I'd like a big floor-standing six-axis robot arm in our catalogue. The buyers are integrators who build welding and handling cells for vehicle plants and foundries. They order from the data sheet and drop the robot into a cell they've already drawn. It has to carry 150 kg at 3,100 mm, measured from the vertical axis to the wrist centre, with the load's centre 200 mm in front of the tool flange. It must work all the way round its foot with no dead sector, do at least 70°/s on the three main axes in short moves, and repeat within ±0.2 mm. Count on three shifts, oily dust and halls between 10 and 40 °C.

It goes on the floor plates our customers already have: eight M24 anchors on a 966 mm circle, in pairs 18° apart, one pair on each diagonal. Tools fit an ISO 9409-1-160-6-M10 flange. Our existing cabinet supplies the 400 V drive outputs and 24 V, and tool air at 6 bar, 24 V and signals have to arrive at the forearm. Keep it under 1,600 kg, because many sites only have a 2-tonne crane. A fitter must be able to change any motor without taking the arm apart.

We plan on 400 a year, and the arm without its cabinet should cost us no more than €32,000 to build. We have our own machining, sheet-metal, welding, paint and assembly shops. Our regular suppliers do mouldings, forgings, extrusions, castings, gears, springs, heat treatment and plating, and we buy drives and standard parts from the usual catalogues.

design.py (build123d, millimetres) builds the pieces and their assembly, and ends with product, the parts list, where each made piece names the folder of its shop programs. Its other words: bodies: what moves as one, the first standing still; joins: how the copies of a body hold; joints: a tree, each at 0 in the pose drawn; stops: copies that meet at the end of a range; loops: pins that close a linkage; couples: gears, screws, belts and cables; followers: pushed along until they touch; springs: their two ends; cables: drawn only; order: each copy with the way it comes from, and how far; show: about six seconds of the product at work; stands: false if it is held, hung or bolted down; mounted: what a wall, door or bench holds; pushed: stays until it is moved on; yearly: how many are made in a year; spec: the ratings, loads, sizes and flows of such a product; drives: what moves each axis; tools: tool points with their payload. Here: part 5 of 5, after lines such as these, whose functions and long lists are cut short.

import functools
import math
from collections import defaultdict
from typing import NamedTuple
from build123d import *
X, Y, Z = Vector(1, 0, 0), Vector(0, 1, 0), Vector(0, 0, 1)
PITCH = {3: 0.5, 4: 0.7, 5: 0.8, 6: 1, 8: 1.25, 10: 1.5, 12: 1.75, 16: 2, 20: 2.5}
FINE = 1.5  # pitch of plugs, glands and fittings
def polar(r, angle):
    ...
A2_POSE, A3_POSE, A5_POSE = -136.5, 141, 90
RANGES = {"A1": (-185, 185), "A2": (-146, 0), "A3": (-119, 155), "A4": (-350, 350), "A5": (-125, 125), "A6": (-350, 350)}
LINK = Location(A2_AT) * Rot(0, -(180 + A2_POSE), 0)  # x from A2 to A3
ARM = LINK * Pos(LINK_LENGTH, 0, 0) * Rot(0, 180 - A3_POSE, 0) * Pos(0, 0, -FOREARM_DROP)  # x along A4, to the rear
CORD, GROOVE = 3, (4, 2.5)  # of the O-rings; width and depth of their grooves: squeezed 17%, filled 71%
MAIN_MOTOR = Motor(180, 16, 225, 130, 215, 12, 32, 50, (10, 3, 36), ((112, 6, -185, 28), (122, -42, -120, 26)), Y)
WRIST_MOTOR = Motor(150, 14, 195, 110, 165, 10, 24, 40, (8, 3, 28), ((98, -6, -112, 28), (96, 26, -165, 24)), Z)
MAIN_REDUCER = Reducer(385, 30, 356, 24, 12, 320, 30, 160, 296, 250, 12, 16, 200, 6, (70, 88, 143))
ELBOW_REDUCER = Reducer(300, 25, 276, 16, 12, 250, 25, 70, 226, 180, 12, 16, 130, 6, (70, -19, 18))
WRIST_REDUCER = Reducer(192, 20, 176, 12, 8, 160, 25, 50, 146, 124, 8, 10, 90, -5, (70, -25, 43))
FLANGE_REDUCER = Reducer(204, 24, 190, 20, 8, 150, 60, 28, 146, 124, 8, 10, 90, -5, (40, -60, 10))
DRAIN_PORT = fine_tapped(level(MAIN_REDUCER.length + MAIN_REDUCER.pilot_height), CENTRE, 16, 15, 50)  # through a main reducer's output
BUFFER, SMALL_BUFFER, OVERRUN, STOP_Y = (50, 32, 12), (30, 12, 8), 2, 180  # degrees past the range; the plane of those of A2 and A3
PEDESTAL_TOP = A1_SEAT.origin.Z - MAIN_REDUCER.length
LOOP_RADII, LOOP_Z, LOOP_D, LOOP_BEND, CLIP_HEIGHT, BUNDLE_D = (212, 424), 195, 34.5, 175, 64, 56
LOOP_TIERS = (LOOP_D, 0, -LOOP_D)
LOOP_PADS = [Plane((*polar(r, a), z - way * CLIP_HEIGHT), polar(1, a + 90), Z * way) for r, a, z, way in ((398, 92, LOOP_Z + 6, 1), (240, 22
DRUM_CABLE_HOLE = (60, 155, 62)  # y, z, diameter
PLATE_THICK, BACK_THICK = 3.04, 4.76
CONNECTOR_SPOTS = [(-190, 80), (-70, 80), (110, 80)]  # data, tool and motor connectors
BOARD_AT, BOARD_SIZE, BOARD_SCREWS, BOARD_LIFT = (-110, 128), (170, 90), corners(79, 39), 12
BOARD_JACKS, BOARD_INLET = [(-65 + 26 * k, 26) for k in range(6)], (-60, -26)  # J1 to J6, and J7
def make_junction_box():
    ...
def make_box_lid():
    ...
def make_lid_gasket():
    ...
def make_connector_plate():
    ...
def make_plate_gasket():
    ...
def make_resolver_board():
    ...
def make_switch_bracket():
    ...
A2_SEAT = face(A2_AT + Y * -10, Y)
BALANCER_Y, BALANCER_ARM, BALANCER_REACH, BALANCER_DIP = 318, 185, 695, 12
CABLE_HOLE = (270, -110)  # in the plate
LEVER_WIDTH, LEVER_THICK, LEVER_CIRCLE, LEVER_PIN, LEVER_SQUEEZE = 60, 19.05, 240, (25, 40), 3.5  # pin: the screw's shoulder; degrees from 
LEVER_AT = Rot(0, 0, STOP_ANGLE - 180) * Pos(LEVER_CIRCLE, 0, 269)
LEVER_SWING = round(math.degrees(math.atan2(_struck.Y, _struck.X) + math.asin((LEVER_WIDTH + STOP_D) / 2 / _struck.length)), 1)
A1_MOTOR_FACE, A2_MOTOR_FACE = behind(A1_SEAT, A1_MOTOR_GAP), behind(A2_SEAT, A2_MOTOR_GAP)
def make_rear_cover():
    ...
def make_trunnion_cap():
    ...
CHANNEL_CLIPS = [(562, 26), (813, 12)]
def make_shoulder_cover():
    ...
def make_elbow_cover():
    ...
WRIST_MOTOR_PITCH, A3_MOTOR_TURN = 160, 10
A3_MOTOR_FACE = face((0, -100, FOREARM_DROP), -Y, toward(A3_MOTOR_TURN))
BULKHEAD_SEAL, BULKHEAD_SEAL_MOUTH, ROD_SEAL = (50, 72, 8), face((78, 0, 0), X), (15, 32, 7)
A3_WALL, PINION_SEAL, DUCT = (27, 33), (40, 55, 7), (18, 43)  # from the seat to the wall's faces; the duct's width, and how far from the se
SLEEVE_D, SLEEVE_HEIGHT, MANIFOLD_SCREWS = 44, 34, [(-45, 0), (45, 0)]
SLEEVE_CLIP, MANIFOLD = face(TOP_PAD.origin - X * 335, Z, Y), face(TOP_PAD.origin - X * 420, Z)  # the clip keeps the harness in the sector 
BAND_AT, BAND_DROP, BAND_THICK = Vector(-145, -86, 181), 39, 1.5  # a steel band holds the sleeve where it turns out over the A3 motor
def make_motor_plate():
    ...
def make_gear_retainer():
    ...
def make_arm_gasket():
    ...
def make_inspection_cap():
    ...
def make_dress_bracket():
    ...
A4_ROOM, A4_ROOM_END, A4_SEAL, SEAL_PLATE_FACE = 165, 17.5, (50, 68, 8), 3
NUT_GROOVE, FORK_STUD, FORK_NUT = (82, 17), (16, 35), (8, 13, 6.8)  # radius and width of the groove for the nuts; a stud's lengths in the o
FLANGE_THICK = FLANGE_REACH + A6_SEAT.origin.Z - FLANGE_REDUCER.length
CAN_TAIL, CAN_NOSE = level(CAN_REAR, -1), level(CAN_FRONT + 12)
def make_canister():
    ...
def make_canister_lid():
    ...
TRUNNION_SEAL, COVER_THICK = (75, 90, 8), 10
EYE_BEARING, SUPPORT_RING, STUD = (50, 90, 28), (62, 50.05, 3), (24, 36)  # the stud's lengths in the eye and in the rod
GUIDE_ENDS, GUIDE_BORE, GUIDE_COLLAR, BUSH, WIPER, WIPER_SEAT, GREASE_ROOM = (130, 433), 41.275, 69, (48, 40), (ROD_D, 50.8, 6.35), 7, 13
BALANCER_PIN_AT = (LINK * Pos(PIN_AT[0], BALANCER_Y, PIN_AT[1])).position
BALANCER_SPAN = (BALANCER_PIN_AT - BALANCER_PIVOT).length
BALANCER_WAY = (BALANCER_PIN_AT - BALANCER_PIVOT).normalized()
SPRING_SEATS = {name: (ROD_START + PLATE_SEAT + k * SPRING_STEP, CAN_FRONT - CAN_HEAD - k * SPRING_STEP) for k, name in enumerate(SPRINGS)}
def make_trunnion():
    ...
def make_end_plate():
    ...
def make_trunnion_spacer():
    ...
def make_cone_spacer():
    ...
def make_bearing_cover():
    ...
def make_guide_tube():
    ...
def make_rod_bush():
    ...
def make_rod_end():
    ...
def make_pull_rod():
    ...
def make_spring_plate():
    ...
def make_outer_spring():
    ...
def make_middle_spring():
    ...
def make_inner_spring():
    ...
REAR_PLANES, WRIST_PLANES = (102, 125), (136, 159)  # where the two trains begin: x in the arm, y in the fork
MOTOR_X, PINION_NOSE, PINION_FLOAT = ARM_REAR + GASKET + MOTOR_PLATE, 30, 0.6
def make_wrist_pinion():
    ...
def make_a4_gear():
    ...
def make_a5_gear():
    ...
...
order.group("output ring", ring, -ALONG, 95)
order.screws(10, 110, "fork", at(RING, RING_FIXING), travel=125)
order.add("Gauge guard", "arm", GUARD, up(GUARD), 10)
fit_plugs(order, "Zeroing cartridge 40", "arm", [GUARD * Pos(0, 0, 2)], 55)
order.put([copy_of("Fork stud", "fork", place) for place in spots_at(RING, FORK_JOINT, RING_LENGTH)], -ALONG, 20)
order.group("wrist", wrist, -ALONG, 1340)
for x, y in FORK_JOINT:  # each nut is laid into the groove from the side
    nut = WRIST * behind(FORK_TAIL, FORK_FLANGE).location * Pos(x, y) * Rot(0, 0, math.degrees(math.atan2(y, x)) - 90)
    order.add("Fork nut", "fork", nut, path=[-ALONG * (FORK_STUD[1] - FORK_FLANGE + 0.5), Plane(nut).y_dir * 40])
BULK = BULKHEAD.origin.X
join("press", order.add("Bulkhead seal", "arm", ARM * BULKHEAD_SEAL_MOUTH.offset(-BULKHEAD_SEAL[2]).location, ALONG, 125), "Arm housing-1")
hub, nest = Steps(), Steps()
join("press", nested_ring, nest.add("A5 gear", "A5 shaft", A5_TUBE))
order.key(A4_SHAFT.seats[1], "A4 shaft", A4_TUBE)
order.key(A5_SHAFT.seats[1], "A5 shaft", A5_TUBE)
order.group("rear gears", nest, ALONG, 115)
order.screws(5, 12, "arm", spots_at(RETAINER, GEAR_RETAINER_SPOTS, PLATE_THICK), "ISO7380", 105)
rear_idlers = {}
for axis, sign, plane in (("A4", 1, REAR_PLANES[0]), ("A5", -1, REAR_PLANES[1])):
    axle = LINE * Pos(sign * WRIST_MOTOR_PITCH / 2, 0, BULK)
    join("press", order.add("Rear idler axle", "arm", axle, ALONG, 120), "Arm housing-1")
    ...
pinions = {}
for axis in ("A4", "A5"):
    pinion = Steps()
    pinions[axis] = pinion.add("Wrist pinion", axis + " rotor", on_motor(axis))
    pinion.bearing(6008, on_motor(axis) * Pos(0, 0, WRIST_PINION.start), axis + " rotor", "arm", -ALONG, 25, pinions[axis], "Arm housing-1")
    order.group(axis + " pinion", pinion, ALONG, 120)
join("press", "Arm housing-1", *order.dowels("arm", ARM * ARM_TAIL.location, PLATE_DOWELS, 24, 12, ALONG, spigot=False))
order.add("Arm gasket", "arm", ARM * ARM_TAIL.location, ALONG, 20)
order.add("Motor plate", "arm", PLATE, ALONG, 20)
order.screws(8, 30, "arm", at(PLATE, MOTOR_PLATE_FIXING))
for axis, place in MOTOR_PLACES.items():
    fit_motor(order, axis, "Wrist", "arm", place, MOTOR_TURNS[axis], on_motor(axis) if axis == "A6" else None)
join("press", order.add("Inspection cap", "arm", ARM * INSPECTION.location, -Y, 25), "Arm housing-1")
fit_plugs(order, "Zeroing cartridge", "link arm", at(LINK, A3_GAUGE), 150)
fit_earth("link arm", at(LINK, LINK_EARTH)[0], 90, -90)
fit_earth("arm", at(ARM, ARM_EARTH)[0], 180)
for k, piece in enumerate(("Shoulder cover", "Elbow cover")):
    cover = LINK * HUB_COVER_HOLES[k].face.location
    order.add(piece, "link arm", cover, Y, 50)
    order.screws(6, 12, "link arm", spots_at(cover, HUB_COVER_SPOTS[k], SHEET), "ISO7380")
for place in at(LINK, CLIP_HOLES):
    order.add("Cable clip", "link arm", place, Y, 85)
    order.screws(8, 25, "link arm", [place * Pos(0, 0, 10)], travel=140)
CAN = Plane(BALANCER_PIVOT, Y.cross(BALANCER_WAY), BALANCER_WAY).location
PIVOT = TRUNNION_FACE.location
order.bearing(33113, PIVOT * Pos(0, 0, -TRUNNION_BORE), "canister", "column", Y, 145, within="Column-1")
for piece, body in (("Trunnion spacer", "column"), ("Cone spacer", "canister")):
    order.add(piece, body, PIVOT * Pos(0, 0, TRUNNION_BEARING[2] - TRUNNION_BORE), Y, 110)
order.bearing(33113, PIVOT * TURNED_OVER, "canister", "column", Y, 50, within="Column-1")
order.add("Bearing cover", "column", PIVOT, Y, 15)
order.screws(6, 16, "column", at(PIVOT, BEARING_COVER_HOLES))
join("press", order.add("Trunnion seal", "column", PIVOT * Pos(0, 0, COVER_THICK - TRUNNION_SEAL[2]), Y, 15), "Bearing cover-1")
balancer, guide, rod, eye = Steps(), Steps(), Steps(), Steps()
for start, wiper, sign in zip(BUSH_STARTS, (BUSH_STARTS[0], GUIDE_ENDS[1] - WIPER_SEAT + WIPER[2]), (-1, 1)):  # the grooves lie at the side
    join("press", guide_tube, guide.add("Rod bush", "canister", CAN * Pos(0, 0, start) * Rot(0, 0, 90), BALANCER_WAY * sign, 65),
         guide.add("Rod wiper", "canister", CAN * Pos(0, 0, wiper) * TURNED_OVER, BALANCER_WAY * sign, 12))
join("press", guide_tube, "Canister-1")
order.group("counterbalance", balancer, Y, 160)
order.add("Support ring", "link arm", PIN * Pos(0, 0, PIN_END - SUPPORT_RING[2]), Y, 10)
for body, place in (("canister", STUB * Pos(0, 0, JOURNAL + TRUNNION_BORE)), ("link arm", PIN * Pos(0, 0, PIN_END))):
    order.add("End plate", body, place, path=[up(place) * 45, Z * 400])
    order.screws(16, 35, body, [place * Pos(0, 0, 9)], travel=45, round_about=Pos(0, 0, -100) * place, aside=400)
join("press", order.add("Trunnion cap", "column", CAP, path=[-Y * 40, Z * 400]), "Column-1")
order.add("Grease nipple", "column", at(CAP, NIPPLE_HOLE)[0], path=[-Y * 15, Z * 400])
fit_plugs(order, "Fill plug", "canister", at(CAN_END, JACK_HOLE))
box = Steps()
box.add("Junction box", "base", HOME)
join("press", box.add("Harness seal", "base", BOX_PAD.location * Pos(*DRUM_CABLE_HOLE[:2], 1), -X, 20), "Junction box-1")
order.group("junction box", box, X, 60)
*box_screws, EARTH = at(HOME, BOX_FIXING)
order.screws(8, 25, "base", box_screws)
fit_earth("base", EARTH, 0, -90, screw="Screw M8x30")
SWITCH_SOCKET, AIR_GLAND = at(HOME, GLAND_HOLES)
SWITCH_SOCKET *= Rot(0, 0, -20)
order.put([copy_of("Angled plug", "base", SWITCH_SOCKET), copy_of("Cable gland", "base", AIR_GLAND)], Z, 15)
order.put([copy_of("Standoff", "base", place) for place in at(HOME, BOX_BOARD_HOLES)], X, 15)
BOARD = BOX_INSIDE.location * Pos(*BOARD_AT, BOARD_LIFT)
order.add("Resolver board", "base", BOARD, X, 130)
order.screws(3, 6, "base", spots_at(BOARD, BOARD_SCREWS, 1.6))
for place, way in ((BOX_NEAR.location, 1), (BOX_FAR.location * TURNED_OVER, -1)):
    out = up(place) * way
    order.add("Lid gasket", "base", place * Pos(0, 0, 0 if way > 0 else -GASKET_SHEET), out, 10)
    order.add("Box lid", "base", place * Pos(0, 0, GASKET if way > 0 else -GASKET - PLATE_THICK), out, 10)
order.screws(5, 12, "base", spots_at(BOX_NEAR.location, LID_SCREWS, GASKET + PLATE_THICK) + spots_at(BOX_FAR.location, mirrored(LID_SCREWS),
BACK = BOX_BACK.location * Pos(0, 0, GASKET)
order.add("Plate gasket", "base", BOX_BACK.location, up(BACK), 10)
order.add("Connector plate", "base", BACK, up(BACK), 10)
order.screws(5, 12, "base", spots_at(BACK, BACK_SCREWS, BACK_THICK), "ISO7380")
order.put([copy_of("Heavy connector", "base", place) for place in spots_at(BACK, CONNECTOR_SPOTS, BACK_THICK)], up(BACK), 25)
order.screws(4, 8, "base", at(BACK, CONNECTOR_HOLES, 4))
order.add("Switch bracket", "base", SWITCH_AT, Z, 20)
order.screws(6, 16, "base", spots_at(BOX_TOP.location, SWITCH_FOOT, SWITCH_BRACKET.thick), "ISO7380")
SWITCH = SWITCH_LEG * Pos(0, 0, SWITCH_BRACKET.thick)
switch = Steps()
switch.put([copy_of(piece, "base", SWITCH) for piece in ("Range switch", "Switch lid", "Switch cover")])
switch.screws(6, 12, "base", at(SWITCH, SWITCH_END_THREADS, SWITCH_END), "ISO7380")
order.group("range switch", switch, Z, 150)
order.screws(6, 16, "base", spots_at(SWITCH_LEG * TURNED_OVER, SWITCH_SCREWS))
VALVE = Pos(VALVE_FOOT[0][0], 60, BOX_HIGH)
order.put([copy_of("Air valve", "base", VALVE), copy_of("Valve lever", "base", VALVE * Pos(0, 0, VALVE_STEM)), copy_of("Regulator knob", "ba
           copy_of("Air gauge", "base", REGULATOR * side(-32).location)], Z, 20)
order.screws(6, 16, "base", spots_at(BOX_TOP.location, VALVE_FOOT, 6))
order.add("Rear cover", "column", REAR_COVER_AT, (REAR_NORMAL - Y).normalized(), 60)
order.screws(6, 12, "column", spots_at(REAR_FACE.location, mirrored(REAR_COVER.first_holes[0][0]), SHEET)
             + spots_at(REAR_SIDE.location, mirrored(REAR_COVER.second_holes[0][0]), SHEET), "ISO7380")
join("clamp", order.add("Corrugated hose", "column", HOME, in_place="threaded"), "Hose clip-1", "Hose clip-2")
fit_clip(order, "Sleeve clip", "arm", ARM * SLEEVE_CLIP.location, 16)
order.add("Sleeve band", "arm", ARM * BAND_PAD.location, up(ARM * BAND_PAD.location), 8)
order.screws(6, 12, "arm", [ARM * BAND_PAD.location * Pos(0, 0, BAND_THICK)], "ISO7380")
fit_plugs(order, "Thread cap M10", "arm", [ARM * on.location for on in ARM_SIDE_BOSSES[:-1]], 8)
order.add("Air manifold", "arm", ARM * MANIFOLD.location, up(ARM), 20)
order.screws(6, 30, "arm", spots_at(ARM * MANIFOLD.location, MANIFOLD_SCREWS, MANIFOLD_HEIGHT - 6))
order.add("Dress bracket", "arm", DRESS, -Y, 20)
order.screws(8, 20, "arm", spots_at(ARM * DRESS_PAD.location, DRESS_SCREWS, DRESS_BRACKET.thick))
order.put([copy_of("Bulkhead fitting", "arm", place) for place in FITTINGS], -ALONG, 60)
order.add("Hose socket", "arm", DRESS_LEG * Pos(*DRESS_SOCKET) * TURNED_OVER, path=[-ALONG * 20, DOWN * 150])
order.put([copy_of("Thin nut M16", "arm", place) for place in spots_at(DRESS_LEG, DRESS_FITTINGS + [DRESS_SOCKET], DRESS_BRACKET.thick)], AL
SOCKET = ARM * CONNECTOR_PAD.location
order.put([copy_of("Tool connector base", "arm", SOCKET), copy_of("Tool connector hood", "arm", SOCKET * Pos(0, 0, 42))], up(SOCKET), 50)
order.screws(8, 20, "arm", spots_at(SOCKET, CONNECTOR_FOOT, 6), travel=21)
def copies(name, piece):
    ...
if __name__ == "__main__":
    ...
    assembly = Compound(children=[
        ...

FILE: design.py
        *copies("Gauge guard", make_gauge_guard()),  # Gauge guard
        *copies("Bearing 6705 inner", make_bearing_ring(BEARINGS[6705], False)),  # Bearing 6705 inner
        *copies("Bearing 6705 outer", make_bearing_ring(BEARINGS[6705], True)),  # Bearing 6705 outer
        *copies("Key 14x20", make_key(50, 20)),  # Key 14x20
        *copies("A4 gear", make_a4_gear()),  # A4 gear
        *copies("Gear retainer", make_gear_retainer()),  # Gear retainer
        *copies("Bulkhead seal", make_shaft_seal(*BULKHEAD_SEAL)),  # Bulkhead seal
        *copies("Bearing 6913 inner", make_bearing_ring(BEARINGS[6913], False)),  # Bearing 6913 inner
        *copies("Bearing 6913 outer", make_bearing_ring(BEARINGS[6913], True)),  # Bearing 6913 outer
        *copies("Bearing 6908 inner", make_bearing_ring(BEARINGS[6908], False)),  # Bearing 6908 inner
        *copies("Bearing 6908 outer", make_bearing_ring(BEARINGS[6908], True)),  # Bearing 6908 outer
        *copies("Rear idler", make_rear_idler()),  # Rear idler
        *copies("Long spacer", make_long_spacer()),  # Long spacer
        *copies("Rear idler axle", make_rear_idler_axle()),  # Rear idler axle
        *copies("End spacer", make_end_spacer()),  # End spacer
        *copies("Key 8x20", make_key(25, 20)),  # Key 8x20
        *copies("A5 gear", make_a5_gear()),  # A5 gear
        *copies("Rod seal", make_shaft_seal(*ROD_SEAL)),  # Rod seal
        *copies("Wrist pinion", make_wrist_pinion()),  # Wrist pinion
        *copies("Bearing 6008 inner", make_bearing_ring(BEARINGS[6008], False)),  # Bearing 6008 inner
        *copies("Bearing 6008 outer", make_bearing_ring(BEARINGS[6008], True)),  # Bearing 6008 outer
        *copies("Arm gasket", make_arm_gasket()),  # Arm gasket
        *copies("Motor plate", make_motor_plate()),  # Motor plate
        *copies("Wrist motor", make_motor(WRIST_MOTOR)),  # Wrist motor
        *copies("Wrist motor rotor", make_rotor(WRIST_MOTOR)),  # Wrist motor rotor
        *copies("Wrist motor brake", make_brake(WRIST_MOTOR)),  # Wrist motor brake
        *copies("Wrist motor resolver", make_resolver(WRIST_MOTOR)),  # Wrist motor resolver
        *copies("O-ring 115", make_o_ring(115)),  # O-ring 115
        *copies("Plug 24", make_plug(24)),  # Plug 24
        *copies("Coupling", make_coupling()),  # Coupling
        *copies("Inspection cap", make_inspection_cap()),  # Inspection cap
        *copies("Shoulder cover", make_shoulder_cover()),  # Shoulder cover
        *copies("Elbow cover", make_elbow_cover()),  # Elbow cover
        *copies("Cable clip", make_cable_clip()),  # Cable clip

        *copies("Bearing 33113 inner", make_taper_ring(False)),  # Bearing 33113 inner
        *copies("Bearing 33113 outer", make_taper_ring(True)),  # Bearing 33113 outer
        *copies("Trunnion spacer", make_trunnion_spacer()),  # Trunnion spacer
        *copies("Cone spacer", make_cone_spacer()),  # Cone spacer
        *copies("Bearing cover", make_bearing_cover()),  # Bearing cover
        *copies("Trunnion seal", make_shaft_seal(*TRUNNION_SEAL)),  # Trunnion seal
        *copies("Canister", make_canister()),  # Canister
        *copies("Rod bush", make_rod_bush()),  # Rod bush
        *copies("Guide tube", make_guide_tube()),  # Guide tube
        *copies("Rod wiper", make_shaft_seal(*WIPER, press=0.7)),  # Rod wiper
        *copies("Outer spring", make_outer_spring()),  # Outer spring
        *copies("Middle spring", make_middle_spring()),  # Middle spring
        *copies("Inner spring", make_inner_spring()),  # Inner spring
        *copies("Pull rod", make_pull_rod()),  # Pull rod
        *copies("Spring plate", make_spring_plate()),  # Spring plate
        *copies("Screw M20x50", make_screw("ISO4762", 20, 50)),  # Screw M20x50
        *copies("Rod end", make_rod_end()),  # Rod end
        *copies("Stud", make_stud()),  # Stud
        *copies("Bearing 22210 inner", make_bearing_ring(BEARINGS[22210], False)),  # Bearing 22210 inner
        *copies("Bearing 22210 outer", make_bearing_ring(BEARINGS[22210], True)),  # Bearing 22210 outer
        *copies("Support ring", make_ring(*SUPPORT_RING)),  # Support ring
        *copies("Canister lid", make_canister_lid()),  # Canister lid
        *copies("Bolt M10x40", make_screw("ISO4017", 10, 40)),  # Bolt M10x40
        *copies("Trunnion", make_trunnion()),  # Trunnion
        *copies("Screw M12x25", make_screw("ISO4762", 12, 25)),  # Screw M12x25
        *copies("Eye bolt M10", make_eye_bolt(10)),  # Eye bolt M10
        *copies("End plate", make_end_plate()),  # End plate
        *copies("Screw M16x35", make_screw("ISO4762", 16, 35)),  # Screw M16x35
        *copies("Trunnion cap", make_trunnion_cap()),  # Trunnion cap
        *copies("Grease nipple", make_grease_nipple()),  # Grease nipple
        *copies("Junction box", make_junction_box()),  # Junction box
        *copies("Earth lug", make_earth_lug()),  # Earth lug
        *copies("Lock washer", make_ring(*LOCK_WASHER)),  # Lock washer
        *copies("Earth screw", make_screw("ISO4762", 8, 20)),  # Earth screw
        *copies("Harness seal", make_harness_seal()),  # Harness seal
        *copies("Cable gland", make_gland()),  # Cable gland
        *copies("Standoff", make_standoff()),  # Standoff
        *copies("Resolver board", make_resolver_board()),  # Resolver board
        *copies("Screw M3x6", make_screw("ISO4762", 3, 6)),  # Screw M3x6
        *copies("Lid gasket", make_lid_gasket()),  # Lid gasket
        *copies("Box lid", make_box_lid()),  # Box lid
        *copies("Plate gasket", make_plate_gasket()),  # Plate gasket
        *copies("Connector plate", make_connector_plate()),  # Connector plate
        *copies("Heavy connector", make_heavy_connector()),  # Heavy connector
        *copies("Screw M4x8", make_screw("ISO4762", 4, 8)),  # Screw M4x8
        *copies("Switch bracket", make_switch_bracket()),  # Switch bracket
        *copies("Range switch", make_range_switch()),  # Range switch
        *copies("Switch lid", make_switch_lid()),  # Switch lid
        *copies("Switch cover", make_switch_cover()),  # Switch cover
        *copies("Angled plug", make_angled_plug()),  # Angled plug
        *copies("Screw M6x16", make_screw("ISO4762", 6, 16)),  # Screw M6x16
        *copies("Air valve", make_air_valve()),  # Air valve
        *copies("Valve lever", make_valve_lever()),  # Valve lever
        *copies("Regulator knob", make_regulator_knob()),  # Regulator knob
        *copies("Air gauge", make_air_gauge()),  # Air gauge
        *copies("Rear cover", make_rear_cover()),  # Rear cover
        *copies("Corrugated hose", make_hose()),  # Corrugated hose
        *copies("Sleeve clip", make_clip(SLEEVE_D, SLEEVE_HEIGHT)),  # Sleeve clip
        *copies("Sleeve band", make_sleeve_band()),  # Sleeve band
        *copies("Thread cap M8", make_thread_cap(8)),  # Thread cap M8
        *copies("Thread cap M10", make_thread_cap(10)),  # Thread cap M10
        *copies("Thread cap M16", make_thread_cap(16)),  # Thread cap M16
        *copies("Air manifold", make_air_manifold()),  # Air manifold
        *copies("Screw M6x30", make_screw("ISO4762", 6, 30)),  # Screw M6x30
        *copies("Dress bracket", make_dress_bracket()),  # Dress bracket
        *copies("Bulkhead fitting", make_fitting()),  # Bulkhead fitting
        *copies("Hose socket", make_hose_socket()),  # Hose socket
        *copies("Thin nut M16", make_nut(16, 24, 8)),  # Thin nut M16
        *copies("Tool connector base", make_connector_base()),  # Tool connector base
        *copies("Tool connector hood", make_connector_hood()),  # Tool connector hood
    ])

ORANGE, BLACK, STEEL, ZINC = "#e2691f paint", "black paint", "steel", "zinc steel"
IRON, ALLOY, SHEET_STEEL, GEAR_STEEL = "ductile iron", "aluminium A356", "steel DC01", "case-hardening steel 16MnCr5"
TEMPER = "T6"  # the foundry solution-treats, quenches and ages every aluminium casting before it is machined
MADE = {
    "Base": (IRON, ORANGE), "Drum": (SHEET_STEEL, BLACK), "Junction box": (ALLOY, BLACK), "Box lid": (SHEET_STEEL, BLACK), "Lid gasket": ("rubber NBR", "black rubber"),
    "Connector plate": ("mild steel S235", BLACK), "Plate gasket": ("rubber NBR", "black rubber"), "Resolver board": ("FR4", "green plastic"), "Switch bracket": ("mild steel S235", BLACK),
    "Column": (IRON, ORANGE), "Rear cover": (SHEET_STEEL, BLACK), "Trunnion cap": ("aluminium 6061-T6", ORANGE), "Rating plate": ("aluminium 5052-H32", "aluminium"), "Cam rail": ("mild steel S235", STEEL),
    "Link arm": (ALLOY, ORANGE), "Shoulder cover": (SHEET_STEEL, ORANGE), "Elbow cover": (SHEET_STEEL, ORANGE), "Balancer pin": ("alloy steel 42CrMo4", STEEL),
    "Arm housing": (ALLOY, ORANGE), "Motor plate": ("aluminium 6061-T6", ORANGE), "Arm gasket": ("rubber NBR", "black rubber"), "Inspection cap": ("aluminium 6061-T6", "dark grey paint"),
    "Extension": (ALLOY, ORANGE), "Dress bracket": ("mild steel S235", ZINC), "Wrist housing": (ALLOY, ORANGE), "Gauge guard": ("acetal (POM)", "black plastic"),
    "Output ring": (ALLOY, ORANGE), "Fork": (ALLOY, ORANGE), "Wrist cap": ("aluminium 6061-T6", "#26282b paint"), "Wrist trunnion": ("alloy steel 42CrMo4", STEEL),
    "Gear cover": (ALLOY, ORANGE), "Cover gasket": ("rubber NBR", "black rubber"), "Bearing retainer": (SHEET_STEEL, STEEL), "Swivel": (ALLOY, ORANGE), "Tool flange": ("steel C45", "blackened steel"),
    "Canister": (IRON, BLACK), "Canister lid": (ALLOY, BLACK), "Trunnion": ("alloy steel 42CrMo4", STEEL), "Trunnion spacer": ("mild steel S235", STEEL),
    "End plate": ("steel C45", "blackened steel"), "Rod bush": ("phosphor bronze", "bronze"), "Pull rod": ("hardened shaft steel", "chrome"), "Spring plate": (IRON, BLACK),
    "Outer spring": ("spring steel", BLACK), "Inner spring": ("spring steel", BLACK),
    **{name: (GEAR_STEEL, STEEL) for name in ("Input pinion", "Wrist pinion", "A4 gear", "A5 gear", "Rear idler", "Wrist idler", "Cross gear", "A5 input gear", "A6 gear")},
    **{name: ("steel C45", STEEL) for name in ("A4 shaft", "A5 shaft", "A6 shaft", "Bevel shaft", "Idler axle", "Long spacer", "Short spacer")},
    "Input sleeve": ("aluminium 6061-T6", "aluminium"), "Cross sleeve": ("aluminium 6061-T6", "aluminium"), "Spindle sleeve": ("aluminium 6061-T6", "aluminium"), "Drum hatch": (SHEET_STEEL, BLACK),
    "Middle spring": ("spring steel", BLACK), "A6 spindle": ("steel C45", STEEL), "Cone spacer": ("steel C45", STEEL), "Bearing cover": ("steel C45", "blackened steel"),
    "Harness tray": ("galvanised steel DX51D", ZINC), "Stop lever": ("structural steel S355", ZINC), "Gauge notch": ("stainless steel 303", "stainless"),
    "Stop pin": ("structural steel S355", "blackened steel"), "Seal plate": ("aluminium 6061-T6", "aluminium"), "Gear retainer": (SHEET_STEEL, STEEL), "Rear idler axle": ("steel C45", STEEL),
    "End spacer": ("steel C45", STEEL), "Guide tube": ("structural steel S355", "blackened steel"), "Rod end": (IRON, BLACK)}


def bought(name, finish=STEEL, material="steel", grams=None, **more):
    return {"bought": name, "finish": finish, "material": material, **({"grams": grams} if grams else {}), **more}


def male(size, low, high, fine=None):
    return {"male": True, "d": size, "pitch": fine or PITCH[size], "from": [0, 0, high], "to": [0, 0, low]}


# Short screws stretch too little to keep their preload, and are bought with a locking patch on the thread (DIN 267-28)
BOUGHT = {name: {"bought": f"{standard} M{size}x{length}" + " with thread lock" * (length <= 3 * size)} for name, (standard, size, length) in FASTENERS.items()}
BOUGHT["Screw M8x25"]["finish"] = ORANGE  # the bolt rings of forearm and wrist are painted with the castings
for kind, name, grams in (("Main", "servomotor 400 V 5 kW, 24 Nm to 2000 rpm, 75 Nm peak, 3600 rpm at most, with 24 V brake, resolver and KTY84 temperature sensor", (15500, 5800, 2400, 300)),
                          ("Wrist", "servomotor 400 V 2 kW, 9.5 Nm to 2000 rpm, 30 Nm peak, 3600 rpm at most, with 24 V brake, resolver and KTY84 temperature sensor", (6700, 2200, 900, 200))):
    for part, finish, weight in zip(("", " rotor", " brake", " resolver"), ("#1d1e20 paint", STEEL, "blackened steel", "copper"), grams):
        BOUGHT[f"{kind} motor{part}"] = bought(name, finish, grams=weight)
    motor = {"Main": MAIN_MOTOR, "Wrist": WRIST_MOTOR}[kind]
    BOUGHT[f"{kind} motor"]["threads"] = [{"male": True, "d": d - 4, "pitch": 1, "from": list(Vector(x, y, z) + motor.plug_way * 22), "to": list(Vector(x, y, z) + motor.plug_way * 15)}
                                         for x, y, z, d in motor.sockets]
for kind, reducer, name, grams in (("Main", MAIN_REDUCER, "cycloidal reducer, frame 385, 7000 Nm, with main bearings", (36000, 62000, 900, 200)),
                                   ("Elbow", ELBOW_REDUCER, "cycloidal reducer, frame 300, 4400 Nm, with main bearings", (13000, 22000, 900, 100)),
                                   ("Wrist", WRIST_REDUCER, "hollow-shaft cycloidal reducer, frame 192, 1350 Nm, with main bearings", (4300, 5500, 900, 50)),
                                   ("Flange", FLANGE_REDUCER, "cycloidal reducer, frame 204, 750 Nm, with main bearings", (5000, 8000, 700, 50))):
    output, case = reducer_threads(reducer)
    BOUGHT[f"{kind} reducer case"] = bought(name, ORANGE, grams=grams[0], **({"threads": case.threads()} if case else {}))
    BOUGHT[f"{kind} reducer output"] = bought(name, grams=grams[1], threads=output.threads() + (DRAIN_PORT.threads() if reducer is MAIN_REDUCER else []))
    BOUGHT[f"{kind} reducer input"] = bought(name, grams=grams[2])
    BOUGHT[f"{kind} reducer seal"] = bought(name, "black rubber", "rubber NBR", grams[3])
for number, size in BEARINGS.items():  # those that are tight on both rings have more than normal clearance
    kind = {33113: "taper roller bearing", 22210: "sealed spherical roller bearing BS2-2210-2RS, a wide", 6902: "C4 ball bearing", 6705: "sealed C3 ball bearing",
            6913: "sealed C3 ball bearing", 6008: "sealed C4 ball bearing", 6908: "sealed C4 ball bearing"}.get(number, "sealed ball bearing")
    name = f"BEARING {number}" if number == 6204 else f"{kind} {number}, {size[0]} x {size[1]} x {size[2]}"
    BOUGHT[f"Bearing {number} inner"] = BOUGHT[f"Bearing {number} outer"] = bought(name)
POSITION_SWITCH, AIR_UNIT = "inductive multiple position switch, two sensors, range 5 mm on steel, 24 V", "air shut-off valve G1/2 with filter regulator and gauge"
BOUGHT.update({
    **{name: bought("parallel key DIN 6885 " + name[4:]) for name in PLACES if name.startswith("Key")},
    **{name: {"bought": f"ORING {name[7:]}x{CORD}", "material": "rubber NBR"} for name in PLACES if name.startswith("O-ring")},
    **{name: {"bought": "ISO2338 " + name[6:]} for name in PLACES if name.startswith("Dowel")},
    **{name: bought(f"diamond locating pin {name[12:]}, hardened, shank m6") for name in PLACES if name.startswith("Diamond pin")},
    "Diamond pin 10x28": bought("diamond locating pin 10x28, hardened, shank m6, tapped M6"),  # they lie across the swivel's way out of the fork
    **{f"Plug {d}": bought(f"circular plug, {what}", "nickel", "brass", 120, threads=[{"male": False, "d": d - 4, "pitch": 1, "from": [0, 0, 0], "to": [0, 0, 6]}])
       for d, what in ((28, "power, size 1.5, 55 A"), (26, "signal, 12 poles"), (24, "signal, 12 poles, slim"))},
    "Small mitre gear": bought("ground mitre gear, module 2, 20 teeth, bore 15"), "Large mitre gear": bought("ground mitre gear, module 2.5, 32 teeth, bore 25"),
    "Coupling": bought("keyed sleeve coupling 24 / 15", threads=COUPLING_SCREW.threads()), "Whirl bush": bought("solid bronze bush ISO 4379, 15 x 17 x 20", "bronze", "bronze"),
    "Fork stud": bought(f"stud DIN 835 M8 x {FORK_STUD[1]}, 10.9, with thread lock", ORANGE, threads=[male(8, -FORK_STUD[0], 0), male(8, FORK_STUD[1] - 22, FORK_STUD[1])]),
    "Fork nut": {"bought": "ISO4032 M8", "finish": ORANGE},
    "Set screw": {"bought": f"ISO4026 M6x{SET_SCREW}"}, "Thin nut M16": {"bought": "ISO4035 M16x1.5"},
    "Lock washer": bought("toothed lock washer DIN 6798 M8", ZINC), "Washer M16": {"bought": "ISO7089 M16"}, "Cable gland": {"bought": "GLAND M16"},
    "Stud": bought(f"threaded stud DIN 976 M20 x {sum(STUD)}, 10.9", "blackened steel", threads=[male(20, 0, sum(STUD))]), "Support ring": bought("support ring DIN 988 S 50 x 62 x 3"),
    "Rod wiper": bought("metal-cased rod wiper with sealing lip, {} x {} x {}".format(*WIPER), "black rubber", "rubber NBR"),
    "Taper plug": bought("taper plug DIN 906 M16 x 1.5", ZINC, threads=[male(16, -9, -1, FINE)]),
    "Hose end": bought("swivelling end M16 x 1.5 of a crimped grease hose DN 8", ZINC, threads=[male(16, -12, 0, FINE)]),
    **{f"Eye bolt M{size}": bought(f"eye bolt DIN 580 M{size}", ZINC, threads=[male(size, -length, 0)]) for size, (_, length) in EYE_BOLTS.items()},
    "Fill plug": bought("magnetic screw plug DIN 908 M16 x 1.5", "brass", threads=[male(16, -12, 0, FINE)]),
    "Oil union": bought("straight union M16 x 1.5, long, with blanking cap", "yellow zinc steel", threads=[male(16, -12, 0, FINE)]),
    **{name: bought("gauge cartridge M8 with sprung pin and cap, " + kind, ORANGE, threads=[male(8, -9, 0)])
       for name, kind in (("Zeroing cartridge", "reach 20"), ("Zeroing cartridge 40", "reach 40"), ("Zeroing cartridge 58", "reach 58"), ("Slim zeroing cartridge", "reach 36, slim"))},

    **{name: bought(f"polyurethane stop buffer {d} x {high}, M{stud}", "black plastic", "polyurethane", grams, threads=[male(stud, -1.25 * stud, 0)])
       for name, (d, high, stud), grams in (("Buffer", BUFFER, 150), ("Small buffer", SMALL_BUFFER, 30))},
    **{name: bought("radial shaft seal DIN 3760 {} x {} x {}".format(*size), "black rubber", "rubber NBR") for name, size in (("Pinion seal", PINION_SEAL), ("Trunnion seal", TRUNNION_SEAL), ("Rod seal", ROD_SEAL))},
    **{name: bought("radial shaft seal DIN 3760 {} x {} x {}, FKM".format(*size), "black rubber", "rubber FKM") for name, size in (("A4 seal", A4_SEAL), ("Bulkhead seal", BULKHEAD_SEAL))},  # 8 m/s
    "Harness seal": bought("potted multi-cable gland for a 58 mm hole, IP66", "black rubber", "rubber NBR"),
    "Shoulder screw": bought("shoulder screw ISO 7379 {} x {}, M20".format(*LEVER_PIN), "blackened steel", threads=[male(20, -LEVER_PIN[1] - 27, -LEVER_PIN[1])]),
    "Grease nipple": bought("grease nipple DIN 71412 A M6", ZINC, threads=[male(6, -5.5, 0)]), "Earth screw": {"bought": "ISO4762 M8x20", "finish": ZINC},
    "Shim 15": bought("shim ring 15 x 19, 0.3 to 0.7"), "Shim 55": bought("shim ring 55 x 63, 0.3 to 0.7"), "Gear washer": bought("washer DIN 9021 M6", ZINC),
    "Standoff": bought("hexagon spacer M3 x 12, male and female", "brass", "brass",
                       threads=[male(3, -5, 0), {"male": False, "d": 3, "pitch": 0.5, "from": [0, 0, BOARD_LIFT], "to": [0, 0, BOARD_LIFT - 7]}]),
    "Heavy connector": bought("heavy-duty connector size 16B, modular insert, 690 V 70 A, bulkhead housing with cover", "#9aa0a4 paint", "aluminium", 450),
    "Range switch": bought(POSITION_SWITCH, BLACK, "aluminium", 900, threads=SWITCH_THREADS.threads() + SWITCH_END_THREADS.threads()),
    "Switch lid": bought(POSITION_SWITCH, "dark grey paint", "aluminium", 100), "Switch cover": bought(POSITION_SWITCH, BLACK, "aluminium", 30),
    "Angled plug": bought("circular connector, 5 poles, wall socket M16 x 1.5 with angled plug", "nickel", "brass", 60, threads=[male(16, -10, 0, FINE)]),
    "Trip dog": bought("trip dog for a 4 mm groove, with spreading clamp", "blackened steel"), "Earth lug": bought("ring cable lug M8, 16 mm2", "nickel", "copper"),
    "Grommet": bought("grommet for a 62 mm hole", "black rubber", "rubber EPDM"), "Air manifold": bought("air manifold, one inlet and four outlets", "black paint", "aluminium", 180),
    "Air valve": bought(AIR_UNIT, "#9aa0a4 paint", "aluminium", 750),
    **{name: bought(AIR_UNIT, "black plastic", "PA6", 30) for name in ("Valve lever", "Regulator knob", "Air gauge")},
    "Tool connector base": bought("heavy-duty connector, 24 poles, on a foot, with latched hood", BLACK, "aluminium", 350),
    "Tool connector hood": bought("heavy-duty connector, 24 poles, on a foot, with latched hood", "#d4d2c8 paint", "aluminium", 400),
    "Bulkhead fitting": bought("self-closing bulkhead coupling M16 x 1.5, with elbow", "nickel", "brass", threads=[male(16, -24, 0, FINE)]),
    "Corrugated hose": bought("corrugated hose NW 56, polyurethane", "black rubber", "TPU", 1100),
    "Hose socket": bought("hose holder NW 48, M16", "black plastic", "PA6", threads=[male(16, -16, 0, FINE)]),
    "Hose clip": bought("hose clip NW 56", "black plastic", "PA6"), "Harness clip": bought("triple hose clip NW 29", "black plastic", "PA6"), "Sleeve clip": bought("hose clip NW 36", "black plastic", "PA6"),
    **{f"Thread cap M{size}": bought(f"slotted blanking screw M{size}", ORANGE, "PA6", threads=[male(size, -CAP_THREAD, 0)]) for size in (8, 10, 16)},
    "Sleeve band": bought("P-clip 44 x 15, M6", ZINC), "Cable clip": bought("cable saddle 45 x 104", "black plastic", "PA6")})


def hinge(name, on, moves, place, way=1, **more):
    return {"name": name, "type": "hinge", "on": on, "moves": moves, "at": list(place.position), "axis": list(up(place) * way), **more}


def from_pose(axis, pose=0):
    return [limit - pose for limit in RANGES[axis]]


def meshing(follower, driver, ratio, *between):
    return {"follows": follower, "drive": driver, "ratio": ratio, "between": list(between)}


# Torques are the motor's times the ratio and 0.8, or the reducer's limit where that is less; the cabinet's current limit holds A2's peak to 15,000 Nm
RATIOS = {"A1": 211, "A2": 270, "A3": 231, "A4": 179, "A5": 163, "A6": 97}
TORQUES = {"A1": (4000, 12500), "A2": (5200, 15000), "A3": (4400, 11000), "A4": (1350, 3400), "A5": (1200, 3100), "A6": (720, 1900)}
SPEEDS = {"A1": 86, "A2": 78, "A3": 84, "A4": 100, "A5": 110, "A6": 184}
# A1, A2 and A3 meet their buffers 2 degrees past the controller's limits, A5 1 degree; A4 and A6 turn freely
joints = [
    hinge("A1", "base", "column", Pos(0, 0, PEDESTAL_TOP), range=from_pose("A1")),
    hinge("A2", "column", "link arm", A2_SEAT.location, -1, range=from_pose("A2", A2_POSE), after={"A3": -120}),
    hinge("A3", "link arm", "arm", ELBOW, -1, range=from_pose("A3", A3_POSE)),
    hinge("A4", "arm", "fork", A4_REDUCER, range=from_pose("A4")),
    hinge("A5", "fork", "swivel", ACROSS, -1, range=from_pose("A5", A5_POSE)),
    hinge("A6", "swivel", "flange", FLANGE, range=from_pose("A6")),
    hinge("balancer pivot", "column", "canister", PIVOT),
    hinge("A1 stop", "column", "stop lever", LEVER_AT, range=[-LEVER_SWING, LEVER_SWING]),
    {"name": "balancer stroke", "type": "slide", "on": "canister", "moves": "pull rod", "at": list((CAN * CAN_NOSE.location).position), "axis": list(BALANCER_WAY),
     "range": [BALANCER_REACH - BALANCER_ARM - BALANCER_SPAN - 1, math.hypot(BALANCER_REACH, BALANCER_ARM) - BALANCER_SPAN + 1]},
    hinge("A1 rotor", "column", "A1 rotor", A1_MOTOR_FACE.location), hinge("A2 rotor", "column", "A2 rotor", A2_MOTOR_FACE.location),
    hinge("A3 rotor", "arm", "A3 rotor", ARM * A3_MOTOR_FACE.location),
    hinge("A4 shaft", "arm", "A4 shaft", LINE * Pos(0, 0, BULK)), hinge("A5 shaft", "fork", "A5 shaft", LINE * Pos(0, 0, APEX + 57)), hinge("A6 rotor", "arm", "A6 rotor", LINE * Pos(0, 0, MOTOR_X)),
    *[hinge(f"{axis} {what}", "arm", f"{axis} {what}", LINE * Pos(sign * WRIST_MOTOR_PITCH * k, 0, z))
      for axis, sign, plane in (("A4", 1, REAR_PLANES[0]), ("A5", -1, REAR_PLANES[1])) for what, k, z in (("rear idler", 0.5, plane + 12), ("rotor", 1, MOTOR_X))],
    hinge("A5 cross", "fork", "A5 cross", CROSS * Pos(0, 0, 90)), hinge("A6 cross", "fork", "A6 cross", CROSS * Pos(0, 0, 90)),
    hinge("A5 wrist idler", "fork", "A5 wrist idler", AXLE * Pos(0, 0, 15)), hinge("A6 wrist idler", "fork", "A6 wrist idler", AXLE * Pos(0, 0, 38)),
    hinge("A5 input", "fork", "A5 input", ACROSS * Pos(0, 0, 70)), hinge("A6 pivot", "fork", "A6 pivot", ACROSS * Pos(0, 0, 90)),
    hinge("A6 input", "swivel", "A6 input", A6_LINE * Pos(0, 0, 120))]
# The wrist is a differential: the A5 train also turns with A4, and the A6 train with A4 and A5. Each couple names its own axis alone
couples = [
    *[{**meshing(follower, axis, sign * RATIOS[axis], *UNITS[axis]), "unit": True} for axis, follower, sign in (
        ("A1", "A1 rotor", -1), ("A2", "A2 rotor", 1), ("A3", "A3 rotor", -1), ("A4", "A4 shaft", 1), ("A5", "A5 input", -1), ("A6", "A6 input", -1))],
    meshing("A4 rear idler", "A4 shaft", -1, rear_idlers["A4"], "A4 gear-1"), meshing("A4 rotor", "A4 rear idler", -1, pinions["A4"], rear_idlers["A4"]),
    meshing("A5 wrist idler", "A5 input", -1, a5_idler, a5_input), meshing("A5 cross", "A5 wrist idler", -1, cross_gear, a5_idler),
    meshing("A5 shaft", "A5 cross", -1, a5_first, cross_large),
    meshing("A5 rear idler", "A5 shaft", -1, rear_idlers["A5"], "A5 gear-1"), meshing("A5 rotor", "A5 rear idler", -1, pinions["A5"], rear_idlers["A5"]),
    meshing("A6 pivot", "A6 input", -1, pivot_mitre, a6_mitre), meshing("A6 wrist idler", "A6 pivot", -1, a6_idler, a6_gears[1]),
    meshing("A6 cross", "A6 wrist idler", -1, a6_gears[0], a6_idler), meshing("A6 rotor", "A6 cross", -1, a6_first, cross_small)]

# Electrics. The cabinet holds the fuses, limits each motor's current and heat, and feeds the base's connectors:
#   motor connector: six drive outputs, 400 V 3-phase; A1 to A3 17 A (54 A peak) on 4 x 4 mm2, A4 to A6 7 A (22 A peak) on 4 x 1.5 mm2. Each power cable
#     also carries its motor's brake pair, 24 V 1.3 A (main) or 0.9 A (wrist), from the cabinet's brake outputs. The cabinet's stop circuit cuts both.
#     Its earth goes by 16 mm2 from stud to stud: box and base, column, link arm, forearm. The fourth cores earth the motors,
#     and the box's lids and plate are bare under their screws.
#   data connector: 24 V 0.4 A and an RS-485 pair to the resolver board (fuse 0.5 A), which excites (from 12 V of its own) and reads each motor's resolver and temperature
#     sensor through its resolver cable (J1 to J6); and supply and both outputs of the A1 range switch, for the cabinet's safety inputs.
#   tool connector: 24 V 4 A and signals, through the harness to the connector on the forearm.
# Air for the tool, 6 bar: shut-off valve on the box, a hose in the harness, manifold on the forearm, four self-closing couplings on the bracket.
def way(body, frame, *points):
    return [(body, (frame * Pos(*p)).position) for p in points]


def strand(points, offset):
    """One cable of the harness: the bundle's middle line moved sideways, in the A1 loop to its place in its tube."""
    out, across = [], Z
    for k, (body, p) in enumerate(points):
        along = ((points[min(k + 1, len(points) - 1)][1] - p).normalized() if k + 1 < len(points) else Vector()) + ((p - points[k - 1][1]).normalized() if k else Vector())
        along = along.normalized()
        across, (high, aside) = (Z, LOOP_PLACES[offset]) if (body, p) in PARTED else (across, offset)
        across = (across - along * across.dot(along)).normalized()
        out.append((body, p + across * high + along.cross(across) * aside))
    return out


def cable(diameter, points, finish="black rubber", start=None, end=None):
    steps = [(b[1] - a[1]).normalized() for a, b in zip(points, points[1:])]
    ways = [start or steps[0], *[(a + b).normalized() for a, b in zip(steps, steps[1:])], end or steps[-1]]
    return {"d": diameter, "finish": finish, "through": [[body, list(p), list(w)] for (body, p), w in zip(points, ways)]}


_y, _z, _ = DRUM_CABLE_HOLE
_inner, _outer = LOOP_RADII
_bend, _clips = Rot(0, 0, LOOP_BEND) * Pos((_inner + _outer) / 2, 0, LOOP_Z), [tuple(pad.from_local_coords((0, 0, CLIP_HEIGHT))) for pad in LOOP_PADS]
_turn = [(*polar((_outer - _inner) / 2, a), 0) for a in range(0, 180, 30)]
LOOP = (way("base", HOME, _clips[0], (*polar(_outer - 10, 112), LOOP_Z + 3), *[(*polar(_outer, a), LOOP_Z) for a in (133, 154)]) + way("base", _bend, *_turn[:4])
        + way("column", _bend, *_turn[4:]) + way("column", HOME, *[(*polar(_inner, a), LOOP_Z) for a in (152, 118, 85)], (*polar(_inner + 16, 52), LOOP_Z + 6), _clips[1]))
PARTED = way("base", HOME, (*polar(392, 74), LOOP_Z + 3)) + LOOP + way("column", HOME, (250, 10, LOOP_Z + 23))
TRUNK = (way("base", HOME, (476, _y, _z), (440, _y, _z), (388, _y + 14, _z + 2), *[(*polar(r, a), z) for r, a, z in ((350, 28, 168), (368, 52, 186))])
         + PARTED + way("column", HOME, (264, -62, 248), (CABLE_HOLE[0], CABLE_HOLE[1] + 6, 305), (*CABLE_HOLE, 335)))
_hose = hose_path()
HOSE_WAY = [("column", HOSE_MOUTH + Vector(-4, 95, -14)), ("column", HOSE_MOUTH + Y * 45), *[("column", _hose @ t) for t in (0, 0.025, 0.05, *[k / 14 for k in range(1, 14)], 0.965, 1)]]
LINK_WAY = (way("column", HOME, (-214, 403, 520))
            + way("link arm", LINK, (40, 405, 10), (250, 385, 44), (440, 345, 36), (505, 322, 30), (CHANNEL_CLIPS[0][0], 301, CHANNEL_CLIPS[0][1]), (690, 272, 19),
                  (CHANNEL_CLIPS[1][0], 301, CHANNEL_CLIPS[1][1]), (870, 322, 9), (940, 342, 4), (1080, 352, -20), (1200, 365, -25))  # a free loop about the A3 axis
            + way("arm", ARM, (-5, 405, 75), (-70, 425, 135), (-200, 390, 158), (-310, 290, 168), (-335, 160, 172)))
ARM_WAY = way("arm", ARM, tuple(SLEEVE_CLIP.origin + Z * SLEEVE_HEIGHT), (-333, 0, 172), (-305, -38, 178), (-245, -52, 184), (-190, -54, 185), tuple(BAND_AT), (-102, -142, 176),
              (-31, -152, 200), (46, -152, 202), (110, -150, 168), (140, -146, 110))
BRANCHES = {
    ("A1", 0): way("column", HOME, (274, -128, 430), (255, -178, 560), (170, -190, 632)),
    ("A1", 1): way("column", HOME, (268, -90, 420), (238, -120, 520), (175, -130, 570)),
    ("A2", 0): way("column", HOME, (256, -135, 410), (205, -170, 500), (60, -170, 500), (-50, -156, 590), (-110, -154, 618), (-160, -154, 618), (-196, -190, 600), (-226, -238, 596)),
    ("A2", 1): way("column", HOME, (250, -112, 410), (200, -150, 490), (60, -148, 490), (-50, -142, 595), (-110, -142, 624), (-160, -142, 624), (-204, -160, 640)),
    ("A3", 0): way("arm", ARM, (156, -160, 30), (160, -200, -50), (140, -262, -85)), ("A3", 1): way("arm", ARM, (146, -165, 50), (140, -190, -25)),
    ("A4", 0): way("arm", ARM, (160, -130, 70), (190, -112, 80), (186, -102, 130)), ("A4", 1): way("arm", ARM, (170, -135, 60), (225, -122, 70), (240, -120, 150)),
    ("A6", 0): way("arm", ARM, (150, -130, 40), (175, -108, 0)), ("A6", 1): way("arm", ARM, (165, -128, 50), (215, -108, 24)),
    ("A5", 0): way("arm", ARM, (138, -132, 0), (150, -116, -110), (185, -102, -160)), ("A5", 1): way("arm", ARM, (152, -134, 0), (165, -120, -95), (220, -104, -132))}
JACKS = spots_at(BOARD, BOARD_JACKS, 9)
SOCKETS = [BACK * Pos(*spot, BACK_THICK - 14) for spot in CONNECTOR_SPOTS]
cables = []
for (axis, is_resolver), (diameter, offset) in BUNDLE.items():
    k = int(axis[1]) - 1
    source = JACKS[k] if is_resolver else SOCKETS[2] * Pos(7 * (-1) ** k, 14 * (k // 2) - 14) * TURNED_OVER
    lead = way("base", source, (0, 0, 0), (0, 0, 22)) + (way("base", HOME, (515, 20, 146 + 3 * k)) if is_resolver else [])
    shared = strand(TRUNK + (HOSE_WAY + LINK_WAY + ARM_WAY if k > 1 else []), offset)
    tip, out = PLUGS[axis][is_resolver]
    body = "arm" if k > 1 else "column"
    cables.append(cable(diameter, lead + shared + BRANCHES[axis, is_resolver] + [(body, tip + out * 22), (body, tip)], start=up(source), end=-out))
PORTS = [way("arm", ARM * MANIFOLD.location, (x, -22, MANIFOLD_HEIGHT / 2)) for x in MANIFOLD_PORTS]
_earth, _link = strand(TRUNK + HOSE_WAY + LINK_WAY + ARM_WAY, EARTH_WIRE[1]), len(TRUNK + HOSE_WAY) + 4
lug_tail = lambda body, k: way(body, LUGS[body][k], (0, 28, 4), (0, 44, 7))
cables += [
    cable(SLEEVE_D, HOSE_WAY[-1:] + LINK_WAY + ARM_WAY, start=Z),  # protective sleeve over the bundle
    cable(8, way("base", SOCKETS[0] * TURNED_OVER, (0, 0, 0), (0, 0, 25)) + way("base", BOARD, (*BOARD_INLET, 35), (*BOARD_INLET, 9))),  # supply and data to the board
    cable(8, way("base", SWITCH * SWITCH_OUTLET.location, (0, 0, 18)) + way("base", HOME, (592, -74, 290), (603, -70, 258), (591, -58, 227), (565, -48, 216))
          + way("base", SWITCH_SOCKET, (ANGLED_PLUG[1], 0, ANGLED_PLUG[0])), start=up(SWITCH * SWITCH_OUTLET.location), end=-Plane(SWITCH_SOCKET).x_dir),  # range switch to its socket
    cable(5, way("base", SWITCH_SOCKET, (0, 0, -10), (0, 0, -22)) + way("base", HOME, (511, -52, 142), (500, -120, 128)) + way("base", SOCKETS[0] * TURNED_OVER, (18, -22, 40), (0, -22, 12), (0, -22, 0)),
          start=-Z, end=up(SOCKETS[0])),  # and on to the data connector
    *[cable(LOOP_D, [(body, p + Z * tier) for body, p in LOOP], start=LOOP_PADS[0].x_dir, end=-LOOP_PADS[1].x_dir) for tier in LOOP_TIERS],  # flexible tubes of the A1 loop
    cable(DRAIN_HOSE, way("base", DRAIN_ENDS[0], (0, 0, HOSE_END), (0, 0, 60)) + way("base", HOME, (-12, 44, 92), (-40, 160, 62), (-64, 290, 53))
          + way("base", DRAIN_ENDS[1], (0, 0, 60), (0, 0, HOSE_END))),  # drain of A1, between two ribs of the foot
    *[cable(EARTH_WIRE[0], points, "#9db82c plastic") for points in (
        way("base", SOCKETS[2] * TURNED_OVER, (0, 34, 0), (0, 32, 24)) + way("base", EARTH, (8, 48, 34)) + lug_tail("base", 0)[::-1],
        lug_tail("base", 1) + way("base", HOME, (488, 118, 100), (512, 88, 150), (500, 56, 166)) + _earth[:len(TRUNK)]
        + way("column", HOME, (272, -95, 385), (292, -30, 395), (322, 8, 362)) + lug_tail("column", 0)[::-1],
        lug_tail("column", 1) + _earth[len(TRUNK):_link - 1] + way("link arm", LINK, (310, 330, 46)) + lug_tail("link arm", 0)[::-1],
        lug_tail("link arm", 1) + _earth[_link + 1:] + way("arm", ARM, (146, -132, 62), (150, -108, 52)) + lug_tail("arm", 0)[::-1])],
    cable(TOOL_CABLE[0], way("base", SOCKETS[1] * TURNED_OVER, (0, 0, 0), (0, 0, 22)) + way("base", HOME, (515, 20, 134)) + strand(TRUNK + HOSE_WAY + LINK_WAY + ARM_WAY[:5], TOOL_CABLE[1])
          + way("arm", SOCKET, (104, 16, 52), (94, -4, 30), (67, -6, 26))),
    cable(AIR_HOSE[0], way("base", VALVE, (0, 24, 44), (-4, 58, 56)) + way("base", AIR_GLAND, (0, -12, 60), (0, 0, 36), (0, 0, 20), (0, 0, 0), (0, 0, -18), (4, -30, -44), (4, -75, -44))
          + strand(TRUNK + HOSE_WAY + LINK_WAY, AIR_HOSE[1]) + way("arm", ARM * MANIFOLD.location, (50, 95, 26), (6, 58, 15), (0, 22, MANIFOLD_HEIGHT / 2)), "#1f7fc4 plastic"),
    # from the manifold to the couplings on the bracket
    cable(20, PORTS[0] + way("arm", ARM, (-440, -40, 162), (-416, -95, 162), (-405, -130, 126), (-398, -150, 70), (-368, -176, 20), (-351, -179, -9)), "#1f7fc4 plastic"),
    cable(16, PORTS[1] + way("arm", ARM, (-416, -50, 178), (-392, -125, 174), (-390, -168, 115), (-396, -180, 20), (-374, -180, -32), (-351, -179, -56)), "dark grey plastic"),
    cable(11, PORTS[2] + way("arm", ARM, (-398, -45, 156), (-378, -105, 148), (-374, -168, 100), (-376, -197, 20), (-372, -198, -60), (-351, -179, -109)), "steel"),
    cable(11, PORTS[3] + way("arm", ARM, (-378, -45, 146), (-358, -105, 134), (-356, -168, 92), (-358, -200, 20), (-356, -202, -110), (-351, -179, -165)), "steel"),
    # the tool's lead: no tool is fitted, and its end is parked in the bracket
    cable(9, way("arm", ARM, (-332, -112, 174), (-352, -124, 172), (-356, -175, 140), (-346, -212, 70), (-316, -216, 28), (-262, -212, 2), (-232, -200, 12), (-255, -182, 52), (-300, -179, 70)),
          "light grey plastic")]

product = {
    "name": "Six-axis heavy-payload robot, 150 kg at 3100 mm",
    "yearly": 400,
    "pieces": {**{name: {"folder": name.lower().replace(" ", "_"), "material": material, "finish": finish} for name, (material, finish) in MADE.items()}, **BOUGHT},
    "bodies": dict(BODIES),
    "joins": JOINS,  # dowels (m6) and the bores of bought reducers are drawn at their nominal size; the interference lies in their tolerance
    "joints": joints,
    "couples": couples,
    "followers": [{"joint": "A1 stop", "between": ["Stop lever-1", "Stop pin-1"], "pushed": True}],
    "stops": [{"joint": "A1 stop", "at": s * LEVER_SWING, "between": ["Stop lever-1", buffer]} for s, buffer in zip((1, -1), a1_buffers)],
    "loops": [{"between": ["pull rod", "link arm"], "at": list(BALANCER_PIN_AT), "axis": [0, 1, 0]}],
    "springs": [{"copy": name + "-1", "from": ["pull rod", list((CAN * Pos(0, 0, low)).position)], "to": ["canister", list((CAN * Pos(0, 0, high)).position)]}
                for name, (low, high) in SPRING_SEATS.items()],
    "drives": [{"joint": axis, "by": DRIVES[axis], "rated": TORQUES[axis][0], "peak": TORQUES[axis][1], "speed": SPEEDS[axis], "brake": True,
                **({"with": {"A5": "A4", "A6": "A5"}[axis]} if axis in ("A5", "A6") else {})} for axis in RANGES],  # the A6 motor turns with A4 too
    "tools": [{"on": "Tool flange-1", "at": list((FLANGE * Pos(0, 0, FLANGE_THICK)).position), "payload_kg": 150}],
    "cables": cables,
    "order": order,
    "show": [{"move": {"A2": 46, "A3": -45, "A5": -5}, "seconds": 1.2},
             {"move": {"A1": -60, "A2": 88, "A3": -62, "A4": 0, "A5": -30, "A6": 90}, "seconds": 1.5},
             {"move": {"A1": -60, "A2": 55, "A3": -70, "A4": 90, "A5": -60, "A6": 180}, "seconds": 1.2},
             {"move": {"A1": 60, "A2": 92, "A3": -80, "A4": 0, "A5": -16, "A6": -180}, "seconds": 2},
             {"move": {"A1": 0, "A2": 0, "A3": 0, "A4": 0, "A5": 0, "A6": 0}, "seconds": 1.6}],
    "stands": False,
    "mounted": ["Base-1"],  # the anchors belong to the site
    "spec": {"grams": 1285000, "volts": 400, "mates": [["Tool flange-1", "PCD 160"], ["Base-1", "PCD 966"]]},
}
